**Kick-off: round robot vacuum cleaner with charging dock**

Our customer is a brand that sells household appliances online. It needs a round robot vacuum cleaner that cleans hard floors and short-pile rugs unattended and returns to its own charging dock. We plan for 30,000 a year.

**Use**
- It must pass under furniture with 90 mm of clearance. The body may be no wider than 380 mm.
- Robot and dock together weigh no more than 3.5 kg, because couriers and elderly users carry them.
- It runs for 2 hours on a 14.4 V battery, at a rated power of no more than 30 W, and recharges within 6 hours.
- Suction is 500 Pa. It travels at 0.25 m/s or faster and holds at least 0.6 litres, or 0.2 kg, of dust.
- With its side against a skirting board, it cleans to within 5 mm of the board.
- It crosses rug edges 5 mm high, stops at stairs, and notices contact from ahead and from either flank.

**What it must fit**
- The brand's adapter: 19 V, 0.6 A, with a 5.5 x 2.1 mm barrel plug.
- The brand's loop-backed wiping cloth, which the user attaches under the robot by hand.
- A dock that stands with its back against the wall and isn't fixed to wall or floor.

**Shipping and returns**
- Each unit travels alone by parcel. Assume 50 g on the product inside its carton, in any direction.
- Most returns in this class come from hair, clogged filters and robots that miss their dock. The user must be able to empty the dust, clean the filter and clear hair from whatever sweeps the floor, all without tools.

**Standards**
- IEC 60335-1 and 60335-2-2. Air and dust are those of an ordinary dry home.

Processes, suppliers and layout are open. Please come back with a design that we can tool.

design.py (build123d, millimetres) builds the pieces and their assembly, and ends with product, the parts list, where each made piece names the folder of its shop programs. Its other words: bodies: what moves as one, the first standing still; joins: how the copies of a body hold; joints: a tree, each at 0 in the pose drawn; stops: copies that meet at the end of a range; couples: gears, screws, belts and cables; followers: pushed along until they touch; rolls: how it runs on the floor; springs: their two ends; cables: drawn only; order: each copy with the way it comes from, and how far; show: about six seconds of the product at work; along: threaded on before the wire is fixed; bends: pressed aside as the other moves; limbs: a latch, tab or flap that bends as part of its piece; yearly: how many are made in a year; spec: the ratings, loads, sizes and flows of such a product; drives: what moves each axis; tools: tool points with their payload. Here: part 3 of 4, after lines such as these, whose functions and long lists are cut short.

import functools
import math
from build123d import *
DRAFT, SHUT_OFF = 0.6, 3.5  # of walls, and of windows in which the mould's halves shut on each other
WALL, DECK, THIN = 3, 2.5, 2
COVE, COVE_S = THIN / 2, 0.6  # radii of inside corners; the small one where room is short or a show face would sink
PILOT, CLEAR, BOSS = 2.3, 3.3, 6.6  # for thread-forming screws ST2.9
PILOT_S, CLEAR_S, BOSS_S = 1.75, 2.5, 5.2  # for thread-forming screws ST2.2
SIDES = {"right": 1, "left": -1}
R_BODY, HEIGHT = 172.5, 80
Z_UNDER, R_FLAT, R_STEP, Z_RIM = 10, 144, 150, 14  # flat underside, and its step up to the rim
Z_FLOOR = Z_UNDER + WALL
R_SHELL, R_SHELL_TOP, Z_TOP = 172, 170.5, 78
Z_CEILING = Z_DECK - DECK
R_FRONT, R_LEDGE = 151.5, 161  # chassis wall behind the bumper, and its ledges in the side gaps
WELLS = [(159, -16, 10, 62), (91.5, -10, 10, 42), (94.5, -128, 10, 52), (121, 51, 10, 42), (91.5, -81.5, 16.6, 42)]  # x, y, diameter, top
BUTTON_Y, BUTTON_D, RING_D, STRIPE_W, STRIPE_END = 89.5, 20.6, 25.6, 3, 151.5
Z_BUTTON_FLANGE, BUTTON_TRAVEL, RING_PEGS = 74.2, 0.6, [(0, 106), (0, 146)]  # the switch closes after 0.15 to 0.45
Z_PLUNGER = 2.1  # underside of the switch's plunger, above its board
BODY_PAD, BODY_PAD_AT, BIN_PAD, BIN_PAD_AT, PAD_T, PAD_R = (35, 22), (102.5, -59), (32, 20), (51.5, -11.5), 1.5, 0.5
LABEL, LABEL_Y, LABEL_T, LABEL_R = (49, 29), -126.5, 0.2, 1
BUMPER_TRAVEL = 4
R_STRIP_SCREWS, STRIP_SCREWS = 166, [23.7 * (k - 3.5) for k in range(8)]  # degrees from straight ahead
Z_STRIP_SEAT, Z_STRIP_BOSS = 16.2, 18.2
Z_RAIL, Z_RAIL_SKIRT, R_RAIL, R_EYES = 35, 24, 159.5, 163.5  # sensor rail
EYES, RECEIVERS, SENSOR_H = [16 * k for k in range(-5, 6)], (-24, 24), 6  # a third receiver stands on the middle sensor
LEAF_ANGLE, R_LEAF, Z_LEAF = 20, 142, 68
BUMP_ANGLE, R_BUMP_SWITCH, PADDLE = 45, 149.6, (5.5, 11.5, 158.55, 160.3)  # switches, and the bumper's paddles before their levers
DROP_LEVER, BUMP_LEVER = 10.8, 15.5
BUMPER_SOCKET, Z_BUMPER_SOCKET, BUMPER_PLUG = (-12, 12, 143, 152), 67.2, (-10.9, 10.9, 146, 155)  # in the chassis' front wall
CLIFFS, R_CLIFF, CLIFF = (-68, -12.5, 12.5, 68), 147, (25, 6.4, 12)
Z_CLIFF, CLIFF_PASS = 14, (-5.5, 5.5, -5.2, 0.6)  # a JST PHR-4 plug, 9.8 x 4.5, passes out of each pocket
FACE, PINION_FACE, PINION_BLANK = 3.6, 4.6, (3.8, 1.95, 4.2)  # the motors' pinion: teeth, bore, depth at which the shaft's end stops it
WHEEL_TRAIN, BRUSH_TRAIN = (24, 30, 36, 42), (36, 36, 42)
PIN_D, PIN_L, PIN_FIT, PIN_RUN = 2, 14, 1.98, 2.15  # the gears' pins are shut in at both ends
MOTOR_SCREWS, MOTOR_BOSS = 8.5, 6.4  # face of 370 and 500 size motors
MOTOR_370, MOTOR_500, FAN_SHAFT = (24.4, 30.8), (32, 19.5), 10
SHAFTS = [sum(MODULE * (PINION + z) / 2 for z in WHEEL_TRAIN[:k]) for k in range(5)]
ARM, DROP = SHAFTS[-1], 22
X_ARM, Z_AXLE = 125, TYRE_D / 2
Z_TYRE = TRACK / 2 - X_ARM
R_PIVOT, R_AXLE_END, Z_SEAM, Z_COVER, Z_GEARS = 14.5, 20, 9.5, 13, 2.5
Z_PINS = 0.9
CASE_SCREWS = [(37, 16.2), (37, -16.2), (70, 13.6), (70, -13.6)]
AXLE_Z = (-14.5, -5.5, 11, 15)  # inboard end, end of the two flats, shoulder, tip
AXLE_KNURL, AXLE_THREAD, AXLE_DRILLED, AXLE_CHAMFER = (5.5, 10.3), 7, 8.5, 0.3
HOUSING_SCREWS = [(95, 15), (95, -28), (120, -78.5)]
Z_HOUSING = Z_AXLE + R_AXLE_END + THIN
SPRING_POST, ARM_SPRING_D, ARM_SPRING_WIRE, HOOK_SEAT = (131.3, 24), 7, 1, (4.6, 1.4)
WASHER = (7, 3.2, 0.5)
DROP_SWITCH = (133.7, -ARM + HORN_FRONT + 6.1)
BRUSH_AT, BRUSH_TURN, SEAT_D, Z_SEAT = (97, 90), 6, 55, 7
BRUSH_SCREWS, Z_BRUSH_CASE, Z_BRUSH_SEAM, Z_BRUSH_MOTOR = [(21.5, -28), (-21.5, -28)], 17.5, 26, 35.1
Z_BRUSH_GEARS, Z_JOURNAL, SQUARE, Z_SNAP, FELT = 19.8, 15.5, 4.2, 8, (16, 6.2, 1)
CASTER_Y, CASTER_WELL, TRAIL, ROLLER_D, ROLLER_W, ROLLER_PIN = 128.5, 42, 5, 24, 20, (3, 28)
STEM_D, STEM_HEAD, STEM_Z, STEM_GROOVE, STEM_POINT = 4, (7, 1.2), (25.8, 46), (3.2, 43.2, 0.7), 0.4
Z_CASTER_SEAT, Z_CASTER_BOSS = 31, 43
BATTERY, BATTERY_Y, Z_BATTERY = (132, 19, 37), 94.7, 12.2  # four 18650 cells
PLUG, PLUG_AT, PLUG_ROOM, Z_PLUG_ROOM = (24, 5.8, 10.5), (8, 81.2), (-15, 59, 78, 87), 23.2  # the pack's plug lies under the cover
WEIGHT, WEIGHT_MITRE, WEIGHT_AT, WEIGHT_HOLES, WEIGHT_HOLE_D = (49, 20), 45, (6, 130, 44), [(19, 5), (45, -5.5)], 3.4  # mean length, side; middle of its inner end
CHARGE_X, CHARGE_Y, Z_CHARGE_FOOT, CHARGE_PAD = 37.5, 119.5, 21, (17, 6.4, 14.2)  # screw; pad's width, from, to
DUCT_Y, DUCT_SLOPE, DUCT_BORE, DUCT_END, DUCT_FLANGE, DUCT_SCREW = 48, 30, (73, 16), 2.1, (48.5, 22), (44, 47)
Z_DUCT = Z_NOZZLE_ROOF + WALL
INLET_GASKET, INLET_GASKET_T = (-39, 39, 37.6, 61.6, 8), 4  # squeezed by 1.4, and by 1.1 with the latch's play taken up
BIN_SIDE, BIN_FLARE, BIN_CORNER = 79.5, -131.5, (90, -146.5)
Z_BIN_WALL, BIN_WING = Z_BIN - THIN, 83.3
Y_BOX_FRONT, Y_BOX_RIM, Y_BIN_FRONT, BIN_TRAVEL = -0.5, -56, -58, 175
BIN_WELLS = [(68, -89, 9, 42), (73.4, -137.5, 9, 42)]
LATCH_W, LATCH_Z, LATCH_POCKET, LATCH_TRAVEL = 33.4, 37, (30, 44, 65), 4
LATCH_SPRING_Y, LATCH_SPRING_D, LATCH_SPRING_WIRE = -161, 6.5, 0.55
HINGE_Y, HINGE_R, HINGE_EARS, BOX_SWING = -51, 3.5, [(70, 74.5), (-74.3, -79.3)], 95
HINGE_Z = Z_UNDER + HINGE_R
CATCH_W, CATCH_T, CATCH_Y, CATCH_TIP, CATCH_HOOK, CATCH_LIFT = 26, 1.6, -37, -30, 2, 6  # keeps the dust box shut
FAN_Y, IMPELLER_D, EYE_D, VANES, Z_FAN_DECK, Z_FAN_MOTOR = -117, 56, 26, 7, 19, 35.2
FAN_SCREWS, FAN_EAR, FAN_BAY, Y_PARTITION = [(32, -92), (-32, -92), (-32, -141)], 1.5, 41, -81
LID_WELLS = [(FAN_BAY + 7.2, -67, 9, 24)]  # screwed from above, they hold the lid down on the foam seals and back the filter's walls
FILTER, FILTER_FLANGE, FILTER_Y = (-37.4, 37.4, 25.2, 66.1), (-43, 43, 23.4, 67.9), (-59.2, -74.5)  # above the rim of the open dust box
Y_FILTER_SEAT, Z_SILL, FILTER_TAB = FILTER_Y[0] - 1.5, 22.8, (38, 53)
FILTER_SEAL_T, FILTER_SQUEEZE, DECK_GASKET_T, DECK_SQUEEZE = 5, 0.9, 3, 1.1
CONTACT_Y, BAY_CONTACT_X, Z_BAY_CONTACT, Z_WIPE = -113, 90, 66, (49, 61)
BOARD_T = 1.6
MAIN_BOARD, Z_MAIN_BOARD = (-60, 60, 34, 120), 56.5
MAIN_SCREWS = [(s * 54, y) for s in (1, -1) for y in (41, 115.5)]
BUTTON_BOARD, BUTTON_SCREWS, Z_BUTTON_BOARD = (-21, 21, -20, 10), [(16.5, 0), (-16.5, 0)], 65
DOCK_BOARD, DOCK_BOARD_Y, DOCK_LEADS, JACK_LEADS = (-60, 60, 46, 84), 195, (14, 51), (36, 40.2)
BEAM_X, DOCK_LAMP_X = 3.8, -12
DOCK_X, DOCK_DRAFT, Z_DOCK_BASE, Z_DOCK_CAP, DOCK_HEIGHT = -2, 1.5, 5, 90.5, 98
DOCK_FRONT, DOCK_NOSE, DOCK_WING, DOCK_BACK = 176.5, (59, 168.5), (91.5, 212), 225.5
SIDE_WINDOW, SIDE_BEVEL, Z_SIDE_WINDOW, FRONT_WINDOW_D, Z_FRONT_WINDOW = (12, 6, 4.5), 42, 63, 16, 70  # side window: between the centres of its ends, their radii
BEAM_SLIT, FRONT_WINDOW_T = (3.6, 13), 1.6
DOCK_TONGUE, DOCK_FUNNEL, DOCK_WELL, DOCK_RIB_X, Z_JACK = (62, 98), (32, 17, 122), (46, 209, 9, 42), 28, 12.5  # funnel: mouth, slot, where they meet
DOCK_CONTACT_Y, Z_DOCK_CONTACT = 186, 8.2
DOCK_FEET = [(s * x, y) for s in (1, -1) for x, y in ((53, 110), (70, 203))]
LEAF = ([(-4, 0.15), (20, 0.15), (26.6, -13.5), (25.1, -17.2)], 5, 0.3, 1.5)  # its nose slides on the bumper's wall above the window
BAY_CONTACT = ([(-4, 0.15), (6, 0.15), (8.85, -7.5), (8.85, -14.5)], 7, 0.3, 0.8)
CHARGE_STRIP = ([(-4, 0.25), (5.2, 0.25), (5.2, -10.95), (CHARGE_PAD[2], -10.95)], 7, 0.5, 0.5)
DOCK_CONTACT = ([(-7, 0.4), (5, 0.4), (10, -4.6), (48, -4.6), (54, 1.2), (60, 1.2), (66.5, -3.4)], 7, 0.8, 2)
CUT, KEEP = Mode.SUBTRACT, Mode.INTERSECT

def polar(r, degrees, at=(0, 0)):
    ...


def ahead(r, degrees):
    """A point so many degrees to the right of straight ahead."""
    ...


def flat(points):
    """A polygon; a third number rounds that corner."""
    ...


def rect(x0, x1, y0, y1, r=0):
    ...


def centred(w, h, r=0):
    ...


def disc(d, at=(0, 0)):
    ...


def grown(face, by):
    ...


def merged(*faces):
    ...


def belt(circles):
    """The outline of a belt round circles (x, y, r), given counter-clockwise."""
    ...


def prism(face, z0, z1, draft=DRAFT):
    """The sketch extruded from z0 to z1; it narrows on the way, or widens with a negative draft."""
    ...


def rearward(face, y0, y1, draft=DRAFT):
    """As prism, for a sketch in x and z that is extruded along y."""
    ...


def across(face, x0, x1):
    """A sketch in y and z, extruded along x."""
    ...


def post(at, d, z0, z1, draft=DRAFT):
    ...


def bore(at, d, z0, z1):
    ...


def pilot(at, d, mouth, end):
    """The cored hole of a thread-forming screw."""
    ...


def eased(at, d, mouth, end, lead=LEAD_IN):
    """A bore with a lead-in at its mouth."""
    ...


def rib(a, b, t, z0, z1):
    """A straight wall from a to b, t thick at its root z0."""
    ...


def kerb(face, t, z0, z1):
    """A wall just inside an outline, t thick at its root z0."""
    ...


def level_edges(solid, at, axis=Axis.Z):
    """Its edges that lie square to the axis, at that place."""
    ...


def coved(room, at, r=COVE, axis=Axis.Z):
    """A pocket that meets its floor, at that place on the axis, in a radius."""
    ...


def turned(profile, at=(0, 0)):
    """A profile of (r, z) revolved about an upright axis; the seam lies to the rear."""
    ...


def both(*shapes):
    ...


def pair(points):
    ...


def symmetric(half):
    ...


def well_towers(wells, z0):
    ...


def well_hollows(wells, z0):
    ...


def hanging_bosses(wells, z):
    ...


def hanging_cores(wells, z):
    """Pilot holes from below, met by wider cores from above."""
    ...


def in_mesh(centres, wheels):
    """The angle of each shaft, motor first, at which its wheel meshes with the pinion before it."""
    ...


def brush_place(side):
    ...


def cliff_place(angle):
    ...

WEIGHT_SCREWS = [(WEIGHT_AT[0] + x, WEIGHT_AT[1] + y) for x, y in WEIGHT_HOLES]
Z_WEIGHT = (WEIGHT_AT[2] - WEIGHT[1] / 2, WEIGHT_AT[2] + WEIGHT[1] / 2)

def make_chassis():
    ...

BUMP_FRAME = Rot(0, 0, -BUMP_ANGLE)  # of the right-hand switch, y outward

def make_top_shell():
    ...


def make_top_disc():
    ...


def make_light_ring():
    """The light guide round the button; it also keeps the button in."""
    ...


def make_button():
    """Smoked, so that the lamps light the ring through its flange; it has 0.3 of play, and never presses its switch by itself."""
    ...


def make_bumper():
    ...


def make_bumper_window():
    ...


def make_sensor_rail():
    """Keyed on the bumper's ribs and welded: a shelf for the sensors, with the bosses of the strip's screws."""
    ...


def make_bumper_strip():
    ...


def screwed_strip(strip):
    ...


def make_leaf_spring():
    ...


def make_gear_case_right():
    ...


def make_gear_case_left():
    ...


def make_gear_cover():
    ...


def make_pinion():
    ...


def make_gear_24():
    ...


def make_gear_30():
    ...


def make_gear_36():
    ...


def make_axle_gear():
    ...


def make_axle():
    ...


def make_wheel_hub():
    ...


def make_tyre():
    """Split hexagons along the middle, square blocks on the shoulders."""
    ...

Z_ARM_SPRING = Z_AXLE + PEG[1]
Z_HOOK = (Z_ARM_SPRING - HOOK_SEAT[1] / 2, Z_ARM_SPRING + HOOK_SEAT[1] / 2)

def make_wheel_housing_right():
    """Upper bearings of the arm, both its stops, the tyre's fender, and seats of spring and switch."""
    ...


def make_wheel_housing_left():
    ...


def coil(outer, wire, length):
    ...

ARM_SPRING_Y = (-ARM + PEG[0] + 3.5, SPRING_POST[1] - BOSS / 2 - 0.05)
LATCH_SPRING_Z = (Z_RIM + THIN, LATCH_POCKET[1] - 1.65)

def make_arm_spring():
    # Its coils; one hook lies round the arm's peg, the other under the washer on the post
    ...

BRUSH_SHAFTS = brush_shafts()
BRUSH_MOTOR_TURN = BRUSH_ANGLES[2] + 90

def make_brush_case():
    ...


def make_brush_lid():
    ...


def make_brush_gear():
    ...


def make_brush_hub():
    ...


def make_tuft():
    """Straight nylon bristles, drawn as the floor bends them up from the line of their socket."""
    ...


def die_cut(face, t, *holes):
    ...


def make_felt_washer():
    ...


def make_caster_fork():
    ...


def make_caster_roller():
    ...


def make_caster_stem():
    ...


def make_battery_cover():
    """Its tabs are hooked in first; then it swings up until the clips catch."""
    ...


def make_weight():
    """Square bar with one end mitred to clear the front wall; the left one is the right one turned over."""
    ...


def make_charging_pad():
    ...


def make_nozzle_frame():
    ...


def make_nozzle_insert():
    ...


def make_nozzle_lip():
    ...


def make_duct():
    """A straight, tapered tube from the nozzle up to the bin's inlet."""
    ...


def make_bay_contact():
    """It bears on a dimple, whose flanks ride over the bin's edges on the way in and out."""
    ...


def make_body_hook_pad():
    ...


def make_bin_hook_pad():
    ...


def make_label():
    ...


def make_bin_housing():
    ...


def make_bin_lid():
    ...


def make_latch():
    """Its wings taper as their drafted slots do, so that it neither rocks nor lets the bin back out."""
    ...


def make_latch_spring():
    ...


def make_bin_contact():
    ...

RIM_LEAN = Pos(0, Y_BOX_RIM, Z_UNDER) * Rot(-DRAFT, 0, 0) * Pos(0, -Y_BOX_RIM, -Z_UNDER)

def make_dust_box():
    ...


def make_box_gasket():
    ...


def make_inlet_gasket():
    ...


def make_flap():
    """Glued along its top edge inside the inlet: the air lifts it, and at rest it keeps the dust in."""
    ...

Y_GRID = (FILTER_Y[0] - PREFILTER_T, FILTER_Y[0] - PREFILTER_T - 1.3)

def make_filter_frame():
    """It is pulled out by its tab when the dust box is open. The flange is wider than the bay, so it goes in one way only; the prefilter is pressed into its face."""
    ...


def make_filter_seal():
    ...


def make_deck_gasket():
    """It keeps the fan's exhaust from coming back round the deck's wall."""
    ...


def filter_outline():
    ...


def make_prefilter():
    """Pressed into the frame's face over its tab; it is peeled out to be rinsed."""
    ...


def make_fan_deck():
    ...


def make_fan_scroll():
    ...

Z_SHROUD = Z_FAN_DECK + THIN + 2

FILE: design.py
def make_impeller():
    r, top = IMPELLER_D / 2, Z_FAN_MOTOR - THIN - 1
    end = Z_FAN_MOTOR - FAN_SHAFT  # the shaft's end stops it in its blind bore
    plate = [(0, end - 1.2), (2.4, end - 1.2), (3, top - 3.4), (12.4, top - 3.4), (15.4, top - 1.3), (r, top - 1.3), (r, top), (15, top), (12, top - 2.1), (3, top - 2.1), (2.9, top), (0, top)]
    spine = [(EYE_D / 2 + 3, 0), (21.5, 21), (r - 0.8, 40)]  # swept back: it turns clockwise
    edges = [Edge.make_three_point_arc(*(polar(q, a + s * 70 / q) for q, a in spine)) for s in (1, -1)]
    vane = Face(Wire(edges + [Edge.make_line(edges[0] @ t, edges[1] @ t) for t in (0, 1)]))
    with BuildPart() as impeller:
        add(turned(plate))
        add(eased((0, 0), 1.97, top, end), mode=CUT)
        add([Rot(0, 0, 360 * k / VANES) * prism(vane, top - 1, Z_SHROUD, 1) for k in range(VANES)])
    return impeller.part


def make_impeller_shroud():
    """Its rim centres it on the tips of the vanes, to which it is welded."""
    r, eye = IMPELLER_D / 2, EYE_D / 2
    with BuildPart() as shroud:
        with BuildSketch(Plane.XZ):
            Polygon((eye, Z_FAN_DECK + 0.5), (eye + 1.2, Z_FAN_DECK + 0.5), (eye + 1.25, Z_SHROUD - 1.2), (r + 0.3, Z_SHROUD - 1.2), (r + 0.3, Z_SHROUD + 0.6),
                    (r - 0.7, Z_SHROUD + 0.6), (r - 0.8, Z_SHROUD), (eye + 0.8, Z_SHROUD), (eye + 0.05, Z_SHROUD - 0.8), align=None)
        revolve(axis=Axis.Z)
    return shroud.part


# ---- Boards
def board(outline, holes=(), d=CLEAR):
    return die_cut(rect(*outline, 2), BOARD_T, *[disc(d, p) for p in holes])


def make_main_board():
    return board(MAIN_BOARD, MAIN_SCREWS, 3.2)


def make_button_board():
    return board(BUTTON_BOARD, BUTTON_SCREWS, 2.7)


def make_dock_board():
    return board(DOCK_BOARD)


# ---- Dock
def dock_outline():
    """At the cap's lower edge: hollow toward the robot, with slanted cheeks and a bowed back."""
    (nx, ny), (wx, wy) = DOCK_NOSE, DOCK_WING
    face = Face(Wire([Edge.make_three_point_arc((-nx, ny), (0, DOCK_FRONT), (nx, ny)), Edge.make_line((nx, ny), (wx, wy)),
                      Edge.make_three_point_arc((wx, wy), (0, DOCK_BACK), (-wx, wy)), Edge.make_line((-wx, wy), (-nx, ny))]))
    face = face.fillet_2d(12, [v for v in face.vertices() if v.Y < DOCK_FRONT])
    return face.fillet_2d(8, [v for v in face.vertices() if v.Y > wy - 1])


def dock_face(point, normal, z):
    """A plane on the dock's leaning wall at height z, its normal outward; point lies on the outline at the top."""
    out = Vector(*normal).normalized()
    lean = math.tan(math.radians(DOCK_DRAFT))
    return Plane(Vector(*point, z) + out * (Z_DOCK_CAP - z) * lean, x_dir=Vector(0, 0, 1).cross(out), z_dir=out + Vector(0, 0, lean))


CHEEK = Vector(*DOCK_WING) - Vector(*DOCK_NOSE)


def on_cheek(side, along, z):
    """A plane on one of the dock's cheeks, with x toward its wing."""
    face = dock_face((side * (DOCK_NOSE[0] + CHEEK.X * along), DOCK_NOSE[1] + CHEEK.Y * along), (side * CHEEK.Y, -CHEEK.X), z)
    return Plane(face.origin, x_dir=face.x_dir * side, z_dir=face.z_dir)


SIDE_WINDOWS = [on_cheek(s, 0.35, Z_SIDE_WINDOW) for s in (1, -1)]
FRONT_WINDOW = dock_face((0, DOCK_FRONT), (0, -1), Z_FRONT_WINDOW)
JACK_FACE = on_cheek(1, 0.55, Z_JACK)  # at the side, so that the back stands against the wall


def side_window_outline(by=0):
    length, outer, inner = SIDE_WINDOW
    return belt([(length / 2, 0, outer + by), (-length / 2, 0, inner + by)])


def jack_notch():
    """Open at the body's lower edge, where a tongue of the base closes it."""
    return JACK_FACE * prism(belt([(0, 0, 4.1), (0, -Z_JACK, 4.1 + Z_JACK * math.sin(math.radians(SHUT_OFF)))]), -WALL - 1, 1, 0)


def board_slots(z0, z1):
    return both(prism(rect(DOCK_RIB_X - 2, DOCK_RIB_X + 2, DOCK_BOARD_Y - BOARD_T - 0.1, DOCK_BOARD_Y + 0.1), z0, z1, -DRAFT))


def dock_room():
    return coved(prism(grown(dock_outline(), -WALL + 0.1), Z_DOCK_CAP - WALL, Z_DOCK_BASE, -DOCK_DRAFT), Z_DOCK_CAP - WALL, WALL / 2)


def make_dock_body():
    outline, roof = dock_outline(), Z_DOCK_CAP - WALL
    with BuildPart() as body:
        add([prism(outline, Z_DOCK_CAP, Z_DOCK_BASE, -DOCK_DRAFT)])
        add(dock_room(), mode=CUT)
        # Bosses and the ribs that hold the board
        add(hanging_bosses(pair([DOCK_WELL]), roof + 1) + both(rib((DOCK_RIB_X, DOCK_BOARD_Y - 6), (DOCK_RIB_X, DOCK_BOARD_Y + 4.4), 1.8, roof, DOCK_BOARD[3] - 8))
            + both(rib((DOCK_BOARD[1] + 1.1, DOCK_BOARD_Y - 4), (DOCK_BOARD[1] + 1.1, DOCK_BOARD_Y + 2.4), 1.8, roof, DOCK_BOARD[3] - 10)))
        add(kerb(grown(outline, -WALL - 0.15), 1.5, Z_DOCK_CAP, Z_DOCK_CAP + 1))  # places the cap
        add(hanging_cores(pair([DOCK_WELL]), Z_DOCK_CAP) + board_slots(DOCK_BOARD[3], DOCK_BOARD[3] - 9) + [bore((DOCK_LAMP_X, DOCK_BOARD_Y - 6), 9, roof, Z_DOCK_CAP)], mode=CUT)
        add([p * prism(side_window_outline(0.4), 0.4, -4, SIDE_BEVEL) for p in SIDE_WINDOWS] + [jack_notch()], mode=CUT)
        # A vane parts the two homing emitters, and both shine crosswise through one slit: their beams meet within 3 degrees of the centre line
        add(rib((0, DOCK_BOARD_Y - 10), (0, DOCK_BOARD_Y - BOARD_T - 0.2), 1.7, roof, Z_FRONT_WINDOW - 6))
        add([FRONT_WINDOW * post((0, 0), FRONT_WINDOW_D + 0.3, 0.5, -FRONT_WINDOW_T, 10),
             rearward(Pos(0, Z_FRONT_WINDOW) * centred(*BEAM_SLIT, 1), DOCK_FRONT + 4, DOCK_FRONT - 1, -DRAFT)], mode=CUT)
    return body.part


def make_dock_cap():
    def dome(by, top):
        solid = prism(grown(dock_outline(), -by) if by else dock_outline(), Z_DOCK_CAP, top, DOCK_DRAFT)
        return solid.fillet(6.5 - by, solid.edges().group_by(Axis.Z)[-1])

    panel = Face(Wire([Edge.make_three_point_arc((-32, 189), (0, 191.6), (32, 189)), Edge.make_line((32, 189), (36.5, 207)),
                       Edge.make_three_point_arc((36.5, 207), (0, 211.5), (-36.5, 207)), Edge.make_line((-36.5, 207), (-32, 189))]))
    with BuildPart() as cap:
        add(dome(0, DOCK_HEIGHT))
        add([dome(WALL, DOCK_HEIGHT - WALL), prism(panel.fillet_2d(6, panel.vertices()), DOCK_HEIGHT, DOCK_HEIGHT - 0.5, 20)], mode=CUT)
    return cap.part


def make_dock_side_window():
    with BuildPart() as window:
        add(prism(side_window_outline(), 0, -THIN, SIDE_BEVEL))
    return window.part


def make_dock_front_window():
    with BuildPart() as window:
        add(post((0, 0), FRONT_WINDOW_D, 0, -FRONT_WINDOW_T, 10))
    return window.part


def make_dock_base():
    """A flat tongue under the robot, with a funnel for its caster and a closed trough under each contact, and a straight heel for the wall."""
    (w, y), (mouth, slot, throat), under = DOCK_TONGUE, DOCK_FUNNEL, Z_DOCK_BASE - THIN
    tongue = flat(symmetric([(slot, 147, 14), (slot, throat, 20), (mouth, y, 4), (w, y, 10), (w, 190)]))
    plates = [grown(dock_outline(), 2.3), tongue, rect(-w, w, DOCK_WING[1] - 6, DOCK_BACK + 3.5, 5)]
    wells, trough = pair([DOCK_WELL]), rect(CHARGE_X - 4.1, CHARGE_X + 4.1, 117.5, DOCK_CONTACT_Y - 3.5, 1)
    with BuildPart() as base:
        add([prism(plate, 0.8, Z_DOCK_BASE) for plate in plates])
        add([prism(grown(plate, -THIN), 0.8, under, 0) for plate in plates], mode=CUT)
        add(both(prism(rect(CHARGE_X - 6, CHARGE_X + 6, 115.5, DOCK_CONTACT_Y - 1.7, 2), 0.8, under, 0), bore((CHARGE_X, DOCK_CONTACT_Y), BOSS_S + 0.3, 0.8, under)))
        fillet(level_edges(base.part, under).filter_by(lambda edge: edge.is_interior), COVE_S)
        add(well_towers(wells, under))
        fillet(level_edges(base.part, Z_DOCK_BASE).filter_by(lambda edge: edge.is_closed), COVE)
        add(both(post((CHARGE_X, DOCK_CONTACT_Y), BOSS_S + 0.3, under, Z_DOCK_CONTACT),
                 rib((DOCK_RIB_X, DOCK_BOARD_Y - 7), (DOCK_RIB_X, DOCK_BOARD_Y + 5.4), 2.4, under, DOCK_BOARD[2] + 4)))
        add(rib(*[tuple(JACK_FACE.from_local_coords((u, Z_DOCK_BASE - Z_JACK, -WALL / 2)))[:2] for u in (-4.2, 4.2)], 2.2, under, Z_JACK - 4.2))
        add(well_hollows(wells, under) + board_slots(DOCK_BOARD[2], DOCK_BOARD[2] + 5), mode=CUT)
        add(both(pilot((CHARGE_X, DOCK_CONTACT_Y), PILOT_S, Z_DOCK_CONTACT, 1.95), prism(trough, 2.2, Z_DOCK_BASE, 0)), mode=CUT)
    return base.part


def make_dock_contact():
    return screwed_strip(DOCK_CONTACT)


# ---- Bought units, to their outside sizes
def can_motor(size, shaft_through=False):
    """The face lies on z = 0 with two M3 threads along x; the can is at -z."""
    d, length = size
    with BuildPart() as motor:
        add(bore((0, 0), d, -length, 0))
        fillet(motor.edges().group_by(Axis.Z)[-1], 0.8)
        add([bore((0, 0), MOTOR_BOSS, -length - 1.2, 1.5), *both(prism(rect(d / 3 - 0.2, d / 3 + 0.2, -1, 1), -length, -length - 2, 0))])
        if shaft_through:  # Hall board on the terminals
            add([bore((0, 0), d - 1, -length - 2.6, -length - 1.4), prism(rect(7.5, 9.5, -2, 2), -length - 5.5, -length - 2.6, 0)])
        add([bore((0, 0), 2.06, -length - 3 if shaft_through else -4, 2), *both(bore((MOTOR_SCREWS, 0), 3, -3, 0))], mode=CUT)
    return motor.part


def motor_shaft(z0, z1):
    with BuildPart() as shaft:
        add(bore((0, 0), 2, z0, z1))
        chamfer(shaft.edges().group_by(Axis.Z)[-1], 0.2)
    return shaft.part


def make_wheel_motor():
    return can_motor(MOTOR_370, shaft_through=True)


def make_wheel_motor_shaft():
    tail = -MOTOR_370[1] - 5.2
    with BuildPart() as shaft:
        add([motor_shaft(tail, 6.6), bore((0, 0), 13, tail, tail + 2.4)])  # the encoder's magnet disc
    return shaft.part


def make_brush_motor():
    return can_motor(MOTOR_500)


def make_brush_motor_shaft():
    return motor_shaft(-3.9, 6.6)


def make_fan_motor():
    return can_motor(MOTOR_370)


def make_fan_motor_shaft():
    return motor_shaft(-3.9, FAN_SHAFT)


def bush(d, outer, length):
    with BuildPart() as sleeve:
        add(coil(outer, (outer - d) / 2, length))
        chamfer(sleeve.edges().filter_by(GeomType.CIRCLE), 0.2)
    return sleeve.part


def make_axle_bush():
    return bush(6, 10, 6)


def make_tip_bush():
    return bush(4, 8, 4)


def dowel(d, length):
    with BuildPart() as pin:
        add(bore((0, 0), d, 0, length))
        chamfer(pin.edges().filter_by(GeomType.CIRCLE), d / 10)
    return pin.part


def make_pin():
    return dowel(PIN_D, PIN_L)


def make_roller_pin():
    return dowel(*ROLLER_PIN)


def make_hinge_pin():
    return dowel(PIN_D, PIN_L)


def make_hinge_rivet():
    with BuildPart() as rivet:
        add(turned([(0, -PIN_L), (0.8, -PIN_L), (1, -PIN_L + 0.3), (1, 0), (2.4, 0), (2.4, 4, 2), (0, 4)]))
    return rivet.part


def pan_screw(d, length, head, high, point):
    with BuildPart() as screw:
        add(turned([(0, -length), (d / 2 - 0.4 * point, -length), (d / 2, point - length), (d / 2, 0), (head / 2, 0), (head / 2, 0.55 * high), (head / 3, high), (0, high)]))
        add([prism(centred(*s), 0.45 * high, high, 0) for s in ((head / 2, d / 5), (d / 5, head / 2))], mode=CUT)
    return screw.part


def make_screw():
    return pan_screw(2.9, 9.5, 5.5, 2.4, 2.3)


def make_long_screw():
    return pan_screw(2.9, 13, 5.5, 2.4, 2.3)


def make_weight_screw():
    return pan_screw(2.9, 32, 5.5, 2.4, 2.3)


def make_small_screw():
    return pan_screw(2.2, 6.5, 4.2, 1.8, 1.8)


def make_cover_screw():
    return pan_screw(2.2, 9.5, 4.2, 1.8, 1.8)


def make_motor_screw():
    return pan_screw(3, 4, 5.6, 2.4, 0.4)


def make_hub_screw():
    return pan_screw(3, 6, 5.6, 2.4, 0.4)


def make_washer():
    outer, inner, thickness = WASHER
    return die_cut(disc(outer), thickness, disc(inner))


def make_stem_clip():
    return die_cut(disc(7) - rect(-1.3, 1.3, 0, 5), 0.6, disc(STEM_GROOVE[0]))


SWITCH_T, SWITCH_HINGE = 5.8, (-5.4, 5.3, 2.9)

def make_switch_case():
    """Subminiature microswitch; the origin lies between its holes, the lever at +y."""
    with BuildPart() as case:
        add([prism(rect(-6.4, 6.4, -1.5, 5, 0.4), 0, SWITCH_T, 0), *[prism(rect(x - 0.25, x + 0.25, -5, -1.5), 2.3, 3.5, 0) for x in (-5.08, 0, 5.08)]])
        add([*both(bore((3.25, 0), 2, 0, SWITCH_T)), prism(rect(-2.75, -0.25, 2.2, 5), 2.05, 3.75, 0), bore(SWITCH_HINGE, 1.3, 1.2, 4.6)], mode=CUT)
    return case.part


def switch_lever(length):
    with BuildPart() as lever:
        add([bore(SWITCH_HINGE, 1.2, 1.3, 4.5), Pos(*SWITCH_HINGE[:2]) * Rot(0, 0, 12.5) * prism(rect(0, length, -0.15, 0.15), 1.3, 4.5, 0),
             rearward(disc(1.6, (-1.5, 2.9)), 4, 6.1, 0)])
    return lever.part


def make_switch_lever():
    return switch_lever(DROP_LEVER)


def make_bump_switch():
    return make_switch_case()


def make_bump_lever():
    return switch_lever(BUMP_LEVER)


def plug_body(grip=0):
    """Ten poles at 2 mm, with a key on top."""
    x0, x1, y0, y1 = BUMPER_PLUG
    return rearward(merged(rect(x0 - grip, x1 + grip, 0.8 - grip, 4.6 + grip), rect(2, 4, 4, 5.3)), y0, y1, 0)


def make_bumper_socket():
    """Its flanges straddle the chassis' wall, and the deck keeps it in its notch."""
    with BuildPart() as body:
        add([prism(rect(*BUMPER_SOCKET), 0, 6, 0), *[prism(rect(-14, 14, y, y + 1.2), 0, 6, 0) for y in (R_FRONT - 4.9, R_FRONT - 0.8)]])
        add(plug_body(), mode=CUT)
    return body.part


def make_bumper_plug():
    with BuildPart() as plug:
        add(plug_body(0.02))  # its friction lock
    return plug.part


def make_tact_switch():
    with BuildPart() as switch:
        add([prism(centred(6, 6), 0, 3.5, 0), *[prism(rect(-4.5, 4.5, y - 0.35, y + 0.35), 0, 0.3, 0) for y in (-2.25, 2.25)]])
        add(bore((0, 0), 3.6, Z_PLUNGER - BUTTON_TRAVEL - 0.05, 3.5), mode=CUT)  # past the switch's own travel it is the board that gives way
    return switch.part


def make_tact_plunger():
    return dowel(3.5, 2.9)


def sensor(width, lenses):
    with BuildPart() as holder:
        add([prism(centred(width, 5), 0, SENSOR_H, 0), *[rearward(disc(3, (x, 3)), 2.5, 4.6, 0) for x in lenses]])
        add(bore((0, 0), 2, 0, SENSOR_H), mode=CUT)
    return holder.part


def make_obstacle_sensor():
    return sensor(10, (-2.7, 2.7))


def make_beacon_receiver():
    return sensor(6, (0,))


def make_cliff_sensor():
    w, d, h = CLIFF
    with BuildPart() as module:
        add(prism(centred(w - 0.3, d - 0.3, 1), 0, h))
        add([prism(rect(x, x + 9.5, -2, 2, 0.8), 0, 1, 0) for x in (-10.5, 1)], mode=CUT)  # windows of emitter and receiver
    return module.part


def make_battery():
    w, d, h = BATTERY
    with BuildPart() as pack:
        add(across(rect(-d / 2, d / 2, 0, h, 9), -w / 2, w / 2))
    return pack.part


def make_battery_plug():
    w, d, h = PLUG
    with BuildPart() as plug:
        add([prism(centred(w, d - 1.2, 0.4), 0, h, 0), prism(rect(-3, 8, -d / 2, d / 2, 0.4), 0, h, 0)])
    return plug.part


def make_filter_element():
    """Pleated paper in a foam-edged card rim."""
    outline, depth, (z0, z1) = grown(filter_outline(), -0.1), Y_GRID[1] - FILTER_Y[1], FILTER[2:]
    with BuildPart() as element:
        add(prism(outline, 0, depth, 0))
        add([prism(rect(x - 1.4, x + 1.4, z0 + 3, z1 - 3), *((0, depth - 0.6) if k % 2 else (depth, 0.6)), 5.5) for k in range(33) for x in [2 * (k - 16)]], mode=CUT)
    return element.part


def make_jack():
    with BuildPart() as jack:
        add(turned([(0, -13), (3.25, -13), (3.25, -8), (4, -8), (4, 0), (5, 0), (5, 2), (2.9, 2), (2.9, -8), (1, -8), (1, 0), (0, 0)]))
    return jack.part


def make_jack_nut():
    return die_cut(flat([polar(7.5, 60 * k) for k in range(6)]), 4, disc(8))


def make_foot():
    with BuildPart() as foot:
        add(bore((0, 0), 10, -3, 0))
        fillet(foot.edges().group_by(Axis.Z)[0], 1)
    return foot.part


# ---- Places
HERE, FLIP = Location(), Rot(180, 0, 0)
ARMS = {s: Location(Plane((s * X_ARM, -ARM, Z_AXLE), x_dir=(0, 1, 0), z_dir=(s, 0, 0))) for s in (1, -1)}
WHEEL_ANGLES = in_mesh([(x, 0) for x in SHAFTS], WHEEL_TRAIN)
BRUSH_MESH = in_mesh(BRUSH_SHAFTS, BRUSH_TRAIN)
CASTER, DOCK, FAN = Pos(0, CASTER_Y), Pos(DOCK_X, 0), Pos(0, FAN_Y)
DECK_WALL = Pos(0, Y_PARTITION, Z_FAN_DECK + THIN) * Rot(DRAFT, 0, 0) * Pos(0, -Y_PARTITION, -Z_FAN_DECK - THIN)
BOX_FLOOR = Pos(0, Y_BOX_RIM, Z_UNDER) * Rot(DRAFT, 0, 0) * Pos(0, -Y_BOX_RIM)


def on_shaft(side, k, z=0, flipped=False):
    return ARMS[side] * Pos(SHAFTS[k], 0, z) * Rot(0, 0, WHEEL_ANGLES[k]) * (FLIP if flipped else HERE)


def on_brush_shaft(side, k, z=0, flipped=True):
    return brush_place(side) * Pos(*BRUSH_SHAFTS[k], z) * Rot(0, 0, BRUSH_MESH[k]) * (FLIP if flipped else HERE)


def brush_motor_place(side):
    return brush_place(side) * Pos(*BRUSH_SHAFTS[0], Z_BRUSH_MOTOR) * Rot(0, 0, BRUSH_MOTOR_TURN) * FLIP


def brush_hub_place(side):
    return on_brush_shaft(side, 3, flipped=False) * Rot(0, 0, 90 + 90 * side)


def facing_rear(y):
    return Pos(0, y) * Rot(90, 0, 0)


def along_x(x, y, z, way=1):
    return Pos(x, y, z) * Rot(0, 90 * way, 0)


FAN_MOTOR = FAN * Pos(0, 0, Z_FAN_MOTOR) * FLIP
DROP_SWITCHES = [Pos(*DROP_SWITCH, Z_HOUSING) * Rot(0, 0, 180), Pos(-DROP_SWITCH[0], DROP_SWITCH[1], Z_HOUSING + SWITCH_T) * FLIP]
BUMP_SWITCHES = [BUMP_FRAME * Pos(0, R_BUMP_SWITCH, Z_CEILING - SWITCH_T), Rot(0, 0, BUMP_ANGLE) * Pos(0, R_BUMP_SWITCH, Z_CEILING) * Rot(0, 180, 0)]
RECEIVER_PLACES = [Rot(0, 0, -a) * Pos(0, R_EYES, Z_RAIL) for a in RECEIVERS] + [Pos(0, R_EYES, Z_RAIL + SENSOR_H)]
WEIGHTS = [Pos(*WEIGHT_AT), Pos(-WEIGHT_AT[0], *WEIGHT_AT[1:]) * Rot(0, 180, 0)]
LEAVES = [Rot(0, 0, -s * LEAF_ANGLE) * Pos(0, R_LEAF, Z_LEAF - LEAF[2]) for s in (1, -1)]
BAY_CONTACTS = [Pos(s * BAY_CONTACT_X, CONTACT_Y, Z_BAY_CONTACT) * Rot(0, 0, 90 * s) for s in (1, -1)]
BIN_CONTACTS = [Location(Plane((s * (BIN_SIDE - 1.55), CONTACT_Y, Z_BIN_WALL - 0.18), x_dir=(0, -s, 0), z_dir=(-s, 0, 0))) for s in (1, -1)]
CHARGING_PADS = [Pos(s * CHARGE_X, CHARGE_Y, Z_CHARGE_FOOT) for s in (1, -1)]
DOCK_CONTACTS = [DOCK * Pos(s * CHARGE_X, DOCK_CONTACT_Y, Z_DOCK_CONTACT) * Rot(0, 0, 180) for s in (1, -1)]
R_L = (1, -1)
# What each screw holds, and where its head bears
SCREWS = {"housing right": [Pos(*p, Z_AXLE + THIN) for p in HOUSING_SCREWS], "housing left": [Pos(-x, y, Z_AXLE + THIN) for x, y in HOUSING_SCREWS],
          "springs": [Pos(*p, Z_HOOK[1] + WASHER[2]) for p in pair([SPRING_POST])], "duct": [Pos(*p, Z_DUCT + THIN) for p in pair([DUCT_SCREW])],
          "board": [Pos(*p, Z_MAIN_BOARD + BOARD_T) for p in MAIN_SCREWS], "fan": [Pos(*p, Z_FAN_DECK + THIN + FAN_EAR) for p in FAN_SCREWS]}
LONG_SCREWS = {**{name: [place * Pos(x, y, top - WALL) * FLIP for x, y, _, top in pair(wells)]
                  for name, place, wells in (("shell", HERE, WELLS), ("bin", HERE, BIN_WELLS), ("dock", DOCK, [DOCK_WELL]))},
               **{"brush " + n: [brush_place(s) * Pos(*p, Z_BRUSH_SEAM + THIN) for p in BRUSH_SCREWS] for n, s in SIDES.items()},
               "lid": [Pos(x, y, foot + WALL) for x, y, _, foot in pair(LID_WELLS)]}
SMALL_SCREWS = {"strip": [Pos(*ahead(R_STRIP_SCREWS, a), Z_STRIP_SEAT) * FLIP for a in STRIP_SCREWS], "leaves": [p * FLIP for p in LEAVES],
                "button": [Pos(x, BUTTON_Y + y, Z_BUTTON_BOARD - BOARD_T) * FLIP for x, y in BUTTON_SCREWS],
                "bay": [p * Pos(0, 0, BAY_CONTACT[2]) for p in BAY_CONTACTS], "pads": [p * Pos(0, 0, CHARGE_STRIP[2]) for p in CHARGING_PADS],
                "dock": [p * Pos(0, 0, DOCK_CONTACT[2]) for p in DOCK_CONTACTS]}
COVER_SCREWS = {n: [ARMS[s] * Pos(*p, Z_COVER) for p in CASE_SCREWS] for n, s in SIDES.items()}
MOTOR_FACES = {**{"wheel " + n: ARMS[s] * Rot(0, 0, 90) for n, s in SIDES.items()}, **{"brush " + n: brush_motor_place(s) for n, s in SIDES.items()}, "fan": FAN_MOTOR}
FACE_SCREWS = {n: [p * Pos(s * MOTOR_SCREWS, 0, THIN) for s in R_L] for n, p in MOTOR_FACES.items()}
PINS = {**{"wheel " + n: [ARMS[s] * Pos(x, 0, Z_PINS) for x in SHAFTS[1:4]] for n, s in SIDES.items()},
        **{"brush " + n: [brush_place(s) * Pos(*BRUSH_SHAFTS[k], z) for k, z in ((1, 20.3), (2, Z_BRUSH_CASE))] for n, s in SIDES.items()}}


def copies(piece, places):
    return [place * piece for group in places.values() for place in group]


if __name__ == "__main__":
    top_gear = Z_GEARS + FACE + PINION_FACE
    gear_36, pinion, tuft = make_gear_36(), make_pinion(), make_tuft()

    def each(piece, places):
        return [place * piece for place in places]

    assembly = Compound(children=[
        HERE * make_chassis(),  # Chassis-1
        HERE * make_top_shell(),  # Top shell-1
        HERE * make_top_disc(),  # Top disc-1
        HERE * make_light_ring(),  # Light ring-1
        Pos(0, BUTTON_Y) * make_button(),  # Button-1
        HERE * make_bumper(),  # Bumper-1
        HERE * make_bumper_window(),  # Bumper window-1
        HERE * make_sensor_rail(),  # Sensor rail-1
        HERE * make_bumper_strip(),  # Bumper strip-1
        *each(make_leaf_spring(), LEAVES),  # Leaf spring
        *each(make_obstacle_sensor(), [Rot(0, 0, -a) * Pos(0, R_EYES, Z_RAIL) for a in EYES]),  # Obstacle sensor
        *each(make_beacon_receiver(), RECEIVER_PLACES),  # Beacon receiver
        Pos(0, 0, Z_BUMPER_SOCKET) * make_bumper_socket(),  # Bumper socket-1
        Pos(0, 0, Z_BUMPER_SOCKET) * make_bumper_plug(),  # Bumper plug-1
        *each(make_cliff_sensor(), [cliff_place(a) * Pos(0, 0, Z_CLIFF) for a in CLIFFS]),  # Cliff sensor
        *each(make_switch_case(), DROP_SWITCHES),  # Switch case
        *each(make_switch_lever(), DROP_SWITCHES),  # Switch lever
        *each(make_bump_switch(), BUMP_SWITCHES),  # Bump switch
        *each(make_bump_lever(), BUMP_SWITCHES),  # Bump lever
        ARMS[1] * make_gear_case_right(),  # Gear case right-1
        ARMS[-1] * make_gear_case_left(),  # Gear case left-1
        *each(make_gear_cover(), ARMS.values()),  # Gear cover
        *each(make_wheel_motor(), [MOTOR_FACES["wheel " + n] for n in SIDES]),  # Wheel motor
        *each(make_wheel_motor_shaft(), ARMS.values()),  # Wheel motor shaft
        *each(pinion, [on_shaft(s, 0, Z_GEARS - 0.1) for s in R_L] + [on_brush_shaft(s, 0, Z_BRUSH_GEARS + 2 * PINION_FACE + FACE + 0.1) for s in R_L]),  # Pinion
        *each(make_gear_24(), [on_shaft(s, 1, Z_GEARS) for s in R_L]),  # Gear 24
        *each(make_gear_30(), [on_shaft(s, 2, top_gear, flipped=True) for s in R_L]),  # Gear 30
        *each(gear_36, [on_shaft(s, 3, Z_GEARS) for s in R_L] + [on_brush_shaft(s, k, Z_BRUSH_GEARS + FACE + (3 - k) * PINION_FACE) for k in (1, 2) for s in R_L]),  # Gear 36
        *each(make_axle_gear(), [on_shaft(s, 4) for s in R_L]),  # Axle gear
        *each(make_axle(), [on_shaft(s, 4) for s in R_L]),  # Axle
        *each(make_axle_bush(), [on_shaft(s, 4, -4) for s in R_L]),  # Axle bush
        *each(make_tip_bush(), [on_shaft(s, 4, Z_COVER - 1.8) for s in R_L]),  # Tip bush
        *each(make_wheel_hub(), [on_shaft(s, 4) for s in R_L]),  # Wheel hub
        *each(make_tyre(), [ARMS[s] * Pos(ARM, 0, Z_TYRE) for s in R_L]),  # Tyre
        *each(make_hub_screw(), [on_shaft(s, 4, AXLE_Z[0] - THIN, flipped=True) for s in R_L]),  # Hub screw
        HERE * make_wheel_housing_right(),  # Wheel housing right-1
        HERE * make_wheel_housing_left(),  # Wheel housing left-1
        *each(make_arm_spring(), [Pos(s * SPRING_POST[0], ARM_SPRING_Y[1], Z_ARM_SPRING) * Rot(90, 0, 0) for s in R_L]),  # Arm spring
        *each(make_washer(), [Pos(*p, Z_HOOK[1]) for p in pair([SPRING_POST])]),  # Washer
        *each(make_brush_case(), map(brush_place, R_L)),  # Brush case
        *each(make_brush_lid(), map(brush_place, R_L)),  # Brush lid
        *each(make_brush_motor(), map(brush_motor_place, R_L)),  # Brush motor
        *each(make_brush_motor_shaft(), map(brush_motor_place, R_L)),  # Brush motor shaft
        *each(make_brush_gear(), [on_brush_shaft(s, 3, flipped=False) for s in R_L]),  # Brush gear
        *each(make_brush_hub(), map(brush_hub_place, R_L)),  # Brush hub
        *each(tuft, [brush_hub_place(s) * Rot(0, 0, a) for s in R_L for a in (0, 120, 240)]),  # Tuft
        *each(make_felt_washer(), [Pos(*p, Z_FLOOR - 1.2) for p in pair([BRUSH_AT])]),  # Felt washer
        CASTER * make_caster_fork(),  # Caster fork-1
        CASTER * make_caster_stem(),  # Caster stem-1
        CASTER * Pos(0, 0, STEM_GROOVE[1] + 0.05) * make_stem_clip(),  # Stem clip-1
        along_x(0, CASTER_Y - TRAIL, ROLLER_D / 2) * make_caster_roller(),  # Caster roller-1
        along_x(-ROLLER_PIN[1] / 2, CASTER_Y - TRAIL, ROLLER_D / 2) * make_roller_pin(),  # Roller pin-1
        Pos(0, BATTERY_Y, Z_BATTERY) * make_battery(),  # Battery-1
        Pos(*PLUG_AT, Z_BATTERY) * make_battery_plug(),  # Battery plug-1
        HERE * make_battery_cover(),  # Battery cover-1
        *each(make_weight(), WEIGHTS),  # Weight
        *each(make_weight_screw(), [Pos(*p, Z_WEIGHT[1]) for p in pair(WEIGHT_SCREWS)]),  # Weight screw
        *each(make_charging_pad(), CHARGING_PADS),  # Charging pad
        HERE * make_nozzle_frame(),  # Nozzle frame-1
        HERE * make_nozzle_insert(),  # Nozzle insert-1
        HERE * make_nozzle_lip(),  # Nozzle lip-1
        HERE * make_duct(),  # Duct-1
        *each(make_bay_contact(), BAY_CONTACTS),  # Bay contact
        *each(make_body_hook_pad(), [Pos(*p, Z_UNDER - PAD_T) for p in pair([BODY_PAD_AT])]),  # Body hook pad
        Pos(0, 0, Z_MAIN_BOARD) * make_main_board(),  # Main board-1
        Pos(0, BUTTON_Y, Z_BUTTON_BOARD - BOARD_T) * make_button_board(),  # Button board-1
        Pos(0, BUTTON_Y, Z_BUTTON_BOARD) * make_tact_switch(),  # Tact switch-1
        Pos(0, BUTTON_Y, Z_BUTTON_BOARD + Z_PLUNGER) * make_tact_plunger(),  # Tact plunger-1
        HERE * make_bin_housing(),  # Bin housing-1
        HERE * make_bin_lid(),  # Bin lid-1
        HERE * make_latch(),  # Latch-1
        Pos(0, LATCH_SPRING_Y, LATCH_SPRING_Z[0]) * make_latch_spring(),  # Latch spring-1
        *each(make_bin_contact(), BIN_CONTACTS),  # Bin contact
        HERE * make_dust_box(),  # Dust box-1
        along_x(HINGE_EARS[0][1], HINGE_Y, HINGE_Z) * make_hinge_rivet(),  # Hinge rivet-1
        along_x(HINGE_EARS[1][1], HINGE_Y, HINGE_Z) * make_hinge_pin(),  # Hinge pin-1
        RIM_LEAN * facing_rear(Y_BOX_RIM) * make_box_gasket(),  # Box gasket-1
        facing_rear(Y_BOX_FRONT + INLET_GASKET_T) * make_inlet_gasket(),  # Inlet gasket-1
        HERE * make_flap(),  # Flap-1
        *each(make_bin_hook_pad(), [BOX_FLOOR * Pos(*p, -PAD_T) for p in pair([BIN_PAD_AT])]),  # Bin hook pad
        Pos(0, LABEL_Y, Z_UNDER - LABEL_T) * make_label(),  # Label-1
        HERE * make_filter_frame(),  # Filter frame-1
        facing_rear(Y_FILTER_SEAT) * make_filter_seal(),  # Filter seal-1
        facing_rear(FILTER_Y[0]) * make_prefilter(),  # Prefilter-1
        facing_rear(Y_GRID[1] - COVE_S) * make_filter_element(),  # Filter element-1
        HERE * make_fan_deck(),  # Fan deck-1
        DECK_WALL * facing_rear(Y_PARTITION + DECK_GASKET_T) * make_deck_gasket(),  # Deck gasket-1
        HERE * make_fan_scroll(),  # Fan scroll-1
        FAN_MOTOR * make_fan_motor(),  # Fan motor-1
        FAN_MOTOR * make_fan_motor_shaft(),  # Fan motor shaft-1
        FAN * make_impeller(),  # Impeller-1
        FAN * make_impeller_shroud(),  # Impeller shroud-1
        DOCK * make_dock_base(),  # Dock base-1
        DOCK * make_dock_body(),  # Dock body-1
        DOCK * make_dock_cap(),  # Dock cap-1
        *each(make_dock_side_window(), [DOCK * Location(p) for p in SIDE_WINDOWS]),  # Dock side window
        DOCK * Location(FRONT_WINDOW) * make_dock_front_window(),  # Dock front window-1
        DOCK * facing_rear(DOCK_BOARD_Y) * make_dock_board(),  # Dock board-1
        *each(make_dock_contact(), DOCK_CONTACTS),  # Dock contact
        DOCK * Location(JACK_FACE) * make_jack(),  # Jack-1
        DOCK * Location(JACK_FACE) * Pos(0, 0, -WALL - 4.05) * make_jack_nut(),  # Jack nut-1
        *each(make_foot(), [DOCK * Pos(*p, Z_DOCK_BASE - THIN) for p in DOCK_FEET]),  # Foot
        *copies(make_pin(), PINS),  # Pin
        *copies(make_screw(), SCREWS),  # Screw
        *copies(make_long_screw(), LONG_SCREWS),  # Long screw
        *copies(make_small_screw(), SMALL_SCREWS),  # Small screw
        *copies(make_cover_screw(), COVER_SCREWS),  # Cover screw
        *copies(make_motor_screw(), FACE_SCREWS),  # Motor screw
    ])


# ---- The product
UP, DOWN, FRONT, REAR, X_AXIS = [0, 0, 1], [0, 0, -1], [0, 1, 0], [0, -1, 0], [1, 0, 0]
BLACK, MATT, GREY = "#1c1c1e plastic", "#262628 plastic", "#4a4a4d plastic"
ACETAL = "acetal (POM)"
TRIP = 320


def point(place, *p):
    return [round(v, 2) for v in (place * Pos(*p)).position]


def numbered(name, count, first=1):
    return [f"{name}-{k}" for k in range(first, first + count)]


def named(name, places):
    """The copies of a fastener, by what they hold."""
    groups, first = {}, 1
    for key, group in places.items():
        groups[key], first = numbered(name, len(group), first), first + len(group)
    return groups


def put(names, way=None, travel=80, **more):
    return {"put": [names] if isinstance(names, str) else names, **({"from": way, "travel": travel} if way else {}), **more}


def group(name, *steps):
    return {"group": name, "steps": list(steps)}


def hinge(name, on, at, axis, **more):
    return {"name": name, "type": "hinge", "on": on, "moves": name, "at": at, "axis": axis, **more}


def slide(name, on, at, axis, travel, **more):
    return {"name": name, "type": "slide", "on": on, "moves": name, "at": at, "axis": axis, "range": [0, travel], **more}


def motor_threads():
    return [{"male": False, "d": 3, "pitch": 0.5, "from": [s * MOTOR_SCREWS, 0, 0], "to": [s * MOTOR_SCREWS, 0, -3]} for s in R_L]


screw, long_screw, small_screw = named("Screw", SCREWS), named("Long screw", LONG_SCREWS), named("Small screw", SMALL_SCREWS)
cover_screw, motor_screw, pin = named("Cover screw", COVER_SCREWS), named("Motor screw", FACE_SCREWS), named("Pin", PINS)

MADE = [("PC-ABS V0", BLACK, "Chassis", "Battery cover"),
        ("PC-ABS", BLACK, "Bumper", "Sensor rail", "Bumper strip"), ("PC", BLACK, "Button"),
        ("ABS", BLACK, "Top shell", "Wheel hub", "Wheel housing right", "Wheel housing left",
         "Nozzle frame", "Duct", "Bin housing", "Bin lid", "Fan deck", "Fan scroll", "Dock base"),
        ("PC", MATT, "Top disc"), ("ABS", MATT, "Nozzle insert"), ("ABS", GREY, "Dock body"), ("ABS", "white plastic", "Impeller", "Impeller shroud"),
        ("PC", "#0e0e10 plastic", "Bumper window", "Dust box", "Dock cap", "Dock side window", "Dock front window"), ("PC", "#c8c8c8 plastic", "Light ring"),
        ("PA6-GF30", "#333335 plastic", "Gear case right", "Gear case left", "Gear cover", "Brush case", "Brush lid"),
        (ACETAL, "white plastic", "Gear 24", "Gear 36", "Brush gear"), ("PA6", "white plastic", "Pinion", "Gear 30", "Axle gear"),
        (ACETAL, BLACK, "Caster fork", "Latch"), ("PA6", BLACK, "Caster roller"), ("ABS", GREY, "Filter frame"),
        ("TPE", "#303032 plastic", "Tyre", "Nozzle lip"), ("TPU", GREY, "Brush hub"),
        ("free-cutting steel 11SMnPb30", "steel", "Axle"), ("cold-heading steel C10C", "zinc steel", "Caster stem"), ("mild steel S235", "zinc steel", "Weight"),
        ("spring steel", "steel", "Arm spring", "Latch spring"), ("stainless spring steel 301", "stainless steel", "Leaf spring"),
        ("brass C260", "nickel", "Charging pad", "Bin contact"), ("phosphor bronze", "nickel", "Bay contact", "Dock contact"),
        ("foam", "black foam", "Box gasket", "Inlet gasket", "Prefilter", "Filter seal", "Deck gasket"), ("felt", "grey felt", "Felt washer"), ("PET", "clear", "Flap"),
        ("fabric", "black fabric", "Body hook pad", "Bin hook pad"), ("PET", "#c4c4c4 plastic", "Label"), ("FR4", "green", "Main board", "Button board", "Dock board")]
WHEEL_MOTOR, BRUSH_MOTOR = "brushed DC motor 370 with Hall encoder and knurled shaft, 12 V 3 W, 5600 rpm", "brushed DC motor 500 with knurled shaft, 12 V 1 W, 5600 rpm"

FAN_MOTOR_NAME, MICROSWITCH = "brushed DC motor 370 with knurled shaft, 12 V 8 W, 13000 rpm", "signal microswitch 12.8 x 5.8 with hinge lever, 30 V 0.1 A"
TACT, BUMP_SWITCH = "SMD tact switch 6 x 6, 5 high, 24 V 50 mA", "signal microswitch 12.8 x 5.8 with long hinge lever, 30 V 0.1 A"
UNITS = {"Wheel motor": (WHEEL_MOTOR, "steel", "zinc steel", 54), "Wheel motor shaft": (WHEEL_MOTOR, "steel", "steel", 2),
         "Brush motor": (BRUSH_MOTOR, "steel", "zinc steel", 45), "Brush motor shaft": (BRUSH_MOTOR, "steel", "steel", 0.3),
         "Fan motor": (FAN_MOTOR_NAME, "steel", "zinc steel", 51), "Fan motor shaft": (FAN_MOTOR_NAME, "steel", "steel", 0.4),
         "Switch case": (MICROSWITCH, "pbt", "black plastic", 0.5), "Switch lever": (MICROSWITCH, "stainless steel 301", "stainless steel", 0.1),
         "Bump switch": (BUMP_SWITCH, "pbt", "black plastic", 0.5), "Bump lever": (BUMP_SWITCH, "stainless steel 301", "stainless steel", 0.15),
         "Bumper socket": ("keyed 10-pole wire-to-wire panel socket, 2 mm pitch, 2 A", "pa6", "white plastic", 1.2),
         "Bumper plug": ("keyed 10-pole crimp plug, 2 mm pitch, 2 A", "pa6", "white plastic", 0.8),
         "Tact switch": (TACT, "pa6", "black plastic", 0.25), "Tact plunger": (TACT, "pom", "grey plastic", 0.03),
         "Axle bush": ("sintered bronze bush 6 x 10 x 6", "sintered bronze", "bronze", 2), "Tip bush": ("sintered bronze bush 4 x 8 x 4", "sintered bronze", "bronze", 1),
         "Obstacle sensor": ("infrared emitter and phototransistor pair in a holder, 5 V 20 mA", "PC", "black plastic", 0.6),
         "Beacon receiver": ("infrared receiver 38 kHz in a holder, 3.3 V 1 mA", "PC", "black plastic", 0.5),
         "Cliff sensor": ("infrared cliff sensor module, 5 V 20 mA", "PC", "#55555a plastic", 2.5),
         "Battery": ("Li-ion battery pack 4S1P 18650, 14.4 V 3000 mAh, with protection board and thermistor", "steel", "blue plastic", 200),
         "Battery plug": ("latching 3-pole wire-to-wire plug and socket, 2.5 pitch, 3 A, mated", "pa6", "white plastic", 1.5),
         "Filter element": ("pleated HEPA 12 filter element 72 x 38 x 12", "paper", "white paper", 7),
         "Tuft": ("nylon bristle tuft 2.8 x 54", "PA6", "#4a4a4d plastic", 0.3),
         "Hinge rivet": ("round-head grooved pin 2 x 14", "steel", "nickel", 0.8), "Hinge pin": ("grooved pin 2 x 14", "steel", "nickel", 0.35)}
# Motor and hub screws have a locking patch; a motor's face takes no more than 2 mm of thread.
STANDARD = {"Screw": "TAPPING 2.9x9.5", "Long screw": "TAPPING 2.9x13", "Weight screw": "TAPPING 2.9x32", "Small screw": "TAPPING 2.2x6.5", "Cover screw": "TAPPING 2.2x9.5",
            "Motor screw": "ISO7045 M3x4", "Hub screw": "ISO7045 M3x6", "Pin": "ISO2338 2x14", "Roller pin": "ISO2338 3x28", "Stem clip": "DIN6799 3.2", "Washer": "ISO7089 M3",
            "Jack": "JACK 5.5x2.1", "Jack nut": "ISO4035 M8x1", "Foot": "FOOT 10x3"}
pieces = {name: {"folder": name.lower().replace(" ", "_"), "material": material, "finish": finish} for material, finish, *names in MADE for name in names}
pieces |= {name: dict(zip(("bought", "material", "finish", "grams"), unit)) for name, unit in UNITS.items()}
pieces |= {name: {"bought": size} for name, size in STANDARD.items()}
for name in ("Wheel motor", "Brush motor", "Fan motor"):
    pieces[name]["threads"] = motor_threads()
for name in ("Leaf spring", "Bay contact", "Dock contact", "Tuft", "Flap"):
    pieces[name]["flexible"] = True
pieces["Small screw"]["finish"] = "blackened steel"
pieces["Axle"]["threads"] = [{"male": False, "d": 3, "pitch": 0.5, "from": [0, 0, AXLE_Z[0]], "to": [0, 0, AXLE_Z[0] + AXLE_THREAD]}]

eyes = numbered("Obstacle sensor", len(EYES)) + numbered("Beacon receiver", len(RECEIVER_PLACES))
dock = ["Dock base-1", "Dock body-1", "Dock cap-1", *numbered("Dock side window", 2), "Dock front window-1", "Dock board-1", *numbered("Dock contact", 2),
        "Jack-1", "Jack nut-1", *numbered("Foot", 4), *long_screw["dock"], *small_screw["dock"]]
bodies = {"chassis": ["Chassis-1"],
          "bumper": ["Bumper-1", "Bumper window-1", "Sensor rail-1", "Bumper strip-1", *eyes, *small_screw["strip"]],
          "button": ["Button-1", "Tact plunger-1"], "caster": ["Caster fork-1", "Caster stem-1", "Stem clip-1", "Roller pin-1"], "roller": ["Caster roller-1"],
          "bin": ["Bin housing-1", "Bin lid-1", "Latch spring-1", "Bin contact-1", "Bin contact-2", "Hinge rivet-1", "Label-1",
                  "Deck gasket-1", "Fan deck-1", "Fan scroll-1", "Fan motor-1", "Hinge pin-1", *screw["fan"], *long_screw["bin"], *long_screw["lid"], *motor_screw["fan"]],
          "filter": ["Filter frame-1", "Prefilter-1", "Filter element-1", "Filter seal-1"],
          "dust box": ["Dust box-1", "Box gasket-1", "Inlet gasket-1", "Flap-1", "Bin hook pad-1", "Bin hook pad-2"],
          "dock": dock, "latch": ["Latch-1"], "impeller": ["Impeller-1", "Impeller shroud-1", "Fan motor shaft-1"]}
# The bumper also moves 2 mm to either side and yaws in its windows, which presses only the switch on the side that is hit
joints = [slide("bumper", "chassis", [0, R_BODY, 45], REAR, BUMPER_TRAVEL), slide("button", "chassis", [0, BUTTON_Y, Z_TOP], DOWN, BUTTON_TRAVEL),
          hinge("caster", "chassis", [0, CASTER_Y, Z_CASTER_SEAT], UP), hinge("roller", "caster", [0, CASTER_Y - TRAIL, ROLLER_D / 2], [-1, 0, 0]),
          slide("bin", "chassis", [0, -R_BODY, 45], REAR, BIN_TRAVEL, comes_out=True, after={"latch": LATCH_TRAVEL}, holds_by=["Latch-1", "Top shell-1"]),
          slide("latch", "bin", [0, LATCH_SPRING_Y, 55], DOWN, LATCH_TRAVEL),
          hinge("dust box", "bin", [0, HINGE_Y, HINGE_Z], [-1, 0, 0], range=[0, BOX_SWING], after={"latch": LATCH_TRAVEL, "bin": BIN_TRAVEL, "catch": CATCH_LIFT}, lifted=True,
                holds_by=["Bin lid-1", "Dust box-1"]),
          slide("filter", "bin", [0, FILTER_Y[0], sum(FILTER_TAB) / 2], FRONT, 20, comes_out=True, lifted=True, holds_by=["Filter seal-1", "Bin housing-1"],
                after={"latch": LATCH_TRAVEL, "bin": BIN_TRAVEL, "catch": CATCH_LIFT, "dust box": BOX_SWING}),
          hinge("impeller", "bin", [0, FAN_Y, Z_FAN_MOTOR], DOWN),
          slide("dock", "chassis", [DOCK_X, DOCK_FRONT, Z_DOCK_BASE], FRONT, TRIP, loose=True)]  # the dock stands on the floor and the robot backs off it
joins = [["Top disc-1", "Top shell-1", "glue"], ["Light ring-1", "Top shell-1", "glue"], ["Tact switch-1", "Button board-1", "solder"],
         ["Bumper window-1", "Bumper-1", "glue"], ["Sensor rail-1", "Bumper-1", "weld"], *[[c, "Sensor rail-1", "glue"] for c in eyes],
         *[[c, "Chassis-1", "glue"] for c in numbered("Cliff sensor", 4)], *[[c, "Top shell-1", "glue"] for c in numbered("Bump switch", 2)], ["Bumper plug-1", "Bumper socket-1", "press"],
         ["Caster stem-1", "Caster fork-1", "press"], ["Roller pin-1", "Caster fork-1", "snap"], ["Stem clip-1", "Caster stem-1", "snap"],
         ["Battery cover-1", "Chassis-1", "snap"], ["Nozzle frame-1", "Chassis-1", "snap"], ["Nozzle lip-1", "Nozzle insert-1", "snap"],
         *[[f"Body hook pad-{k}", "Chassis-1", "glue"] for k in (1, 2)], *[[c, "Dust box-1", "glue"] for c in bodies["dust box"][1:]],
         ["Label-1", "Bin housing-1", "glue"], ["Hinge rivet-1", "Bin housing-1", "press"], ["Hinge pin-1", "Bin housing-1", "press"],
         ["Filter element-1", "Filter frame-1", "glue"], ["Filter seal-1", "Filter frame-1", "glue"], ["Prefilter-1", "Filter frame-1", "press"],
         ["Deck gasket-1", "Fan deck-1", "glue"], ["Impeller-1", "Fan motor shaft-1", "press"], ["Impeller shroud-1", "Impeller-1", "weld"],
         *[[c, "Dock body-1", "glue"] for c in dock[2:6]], *[[c, "Dock base-1", "glue"] for c in numbered("Foot", 4)]]
stops = [{"joint": "bumper", "at": at, "between": ["Bumper strip-1", "Chassis-1"]} for at in (0, BUMPER_TRAVEL)]
stops += [{"joint": "latch", "at": 0, "between": ["Latch-1", "Bin lid-1"]}, {"joint": "latch", "at": LATCH_TRAVEL, "between": ["Latch-1", "Bin housing-1"]},
          {"joint": "dust box", "at": BOX_SWING, "between": ["Dust box-1", "Bin housing-1"]}, {"joint": "filter", "at": 0, "between": ["Filter frame-1", "Bin housing-1"]},
          {"joint": "button", "at": BUTTON_TRAVEL, "between": ["Button-1", "Top shell-1"]}]
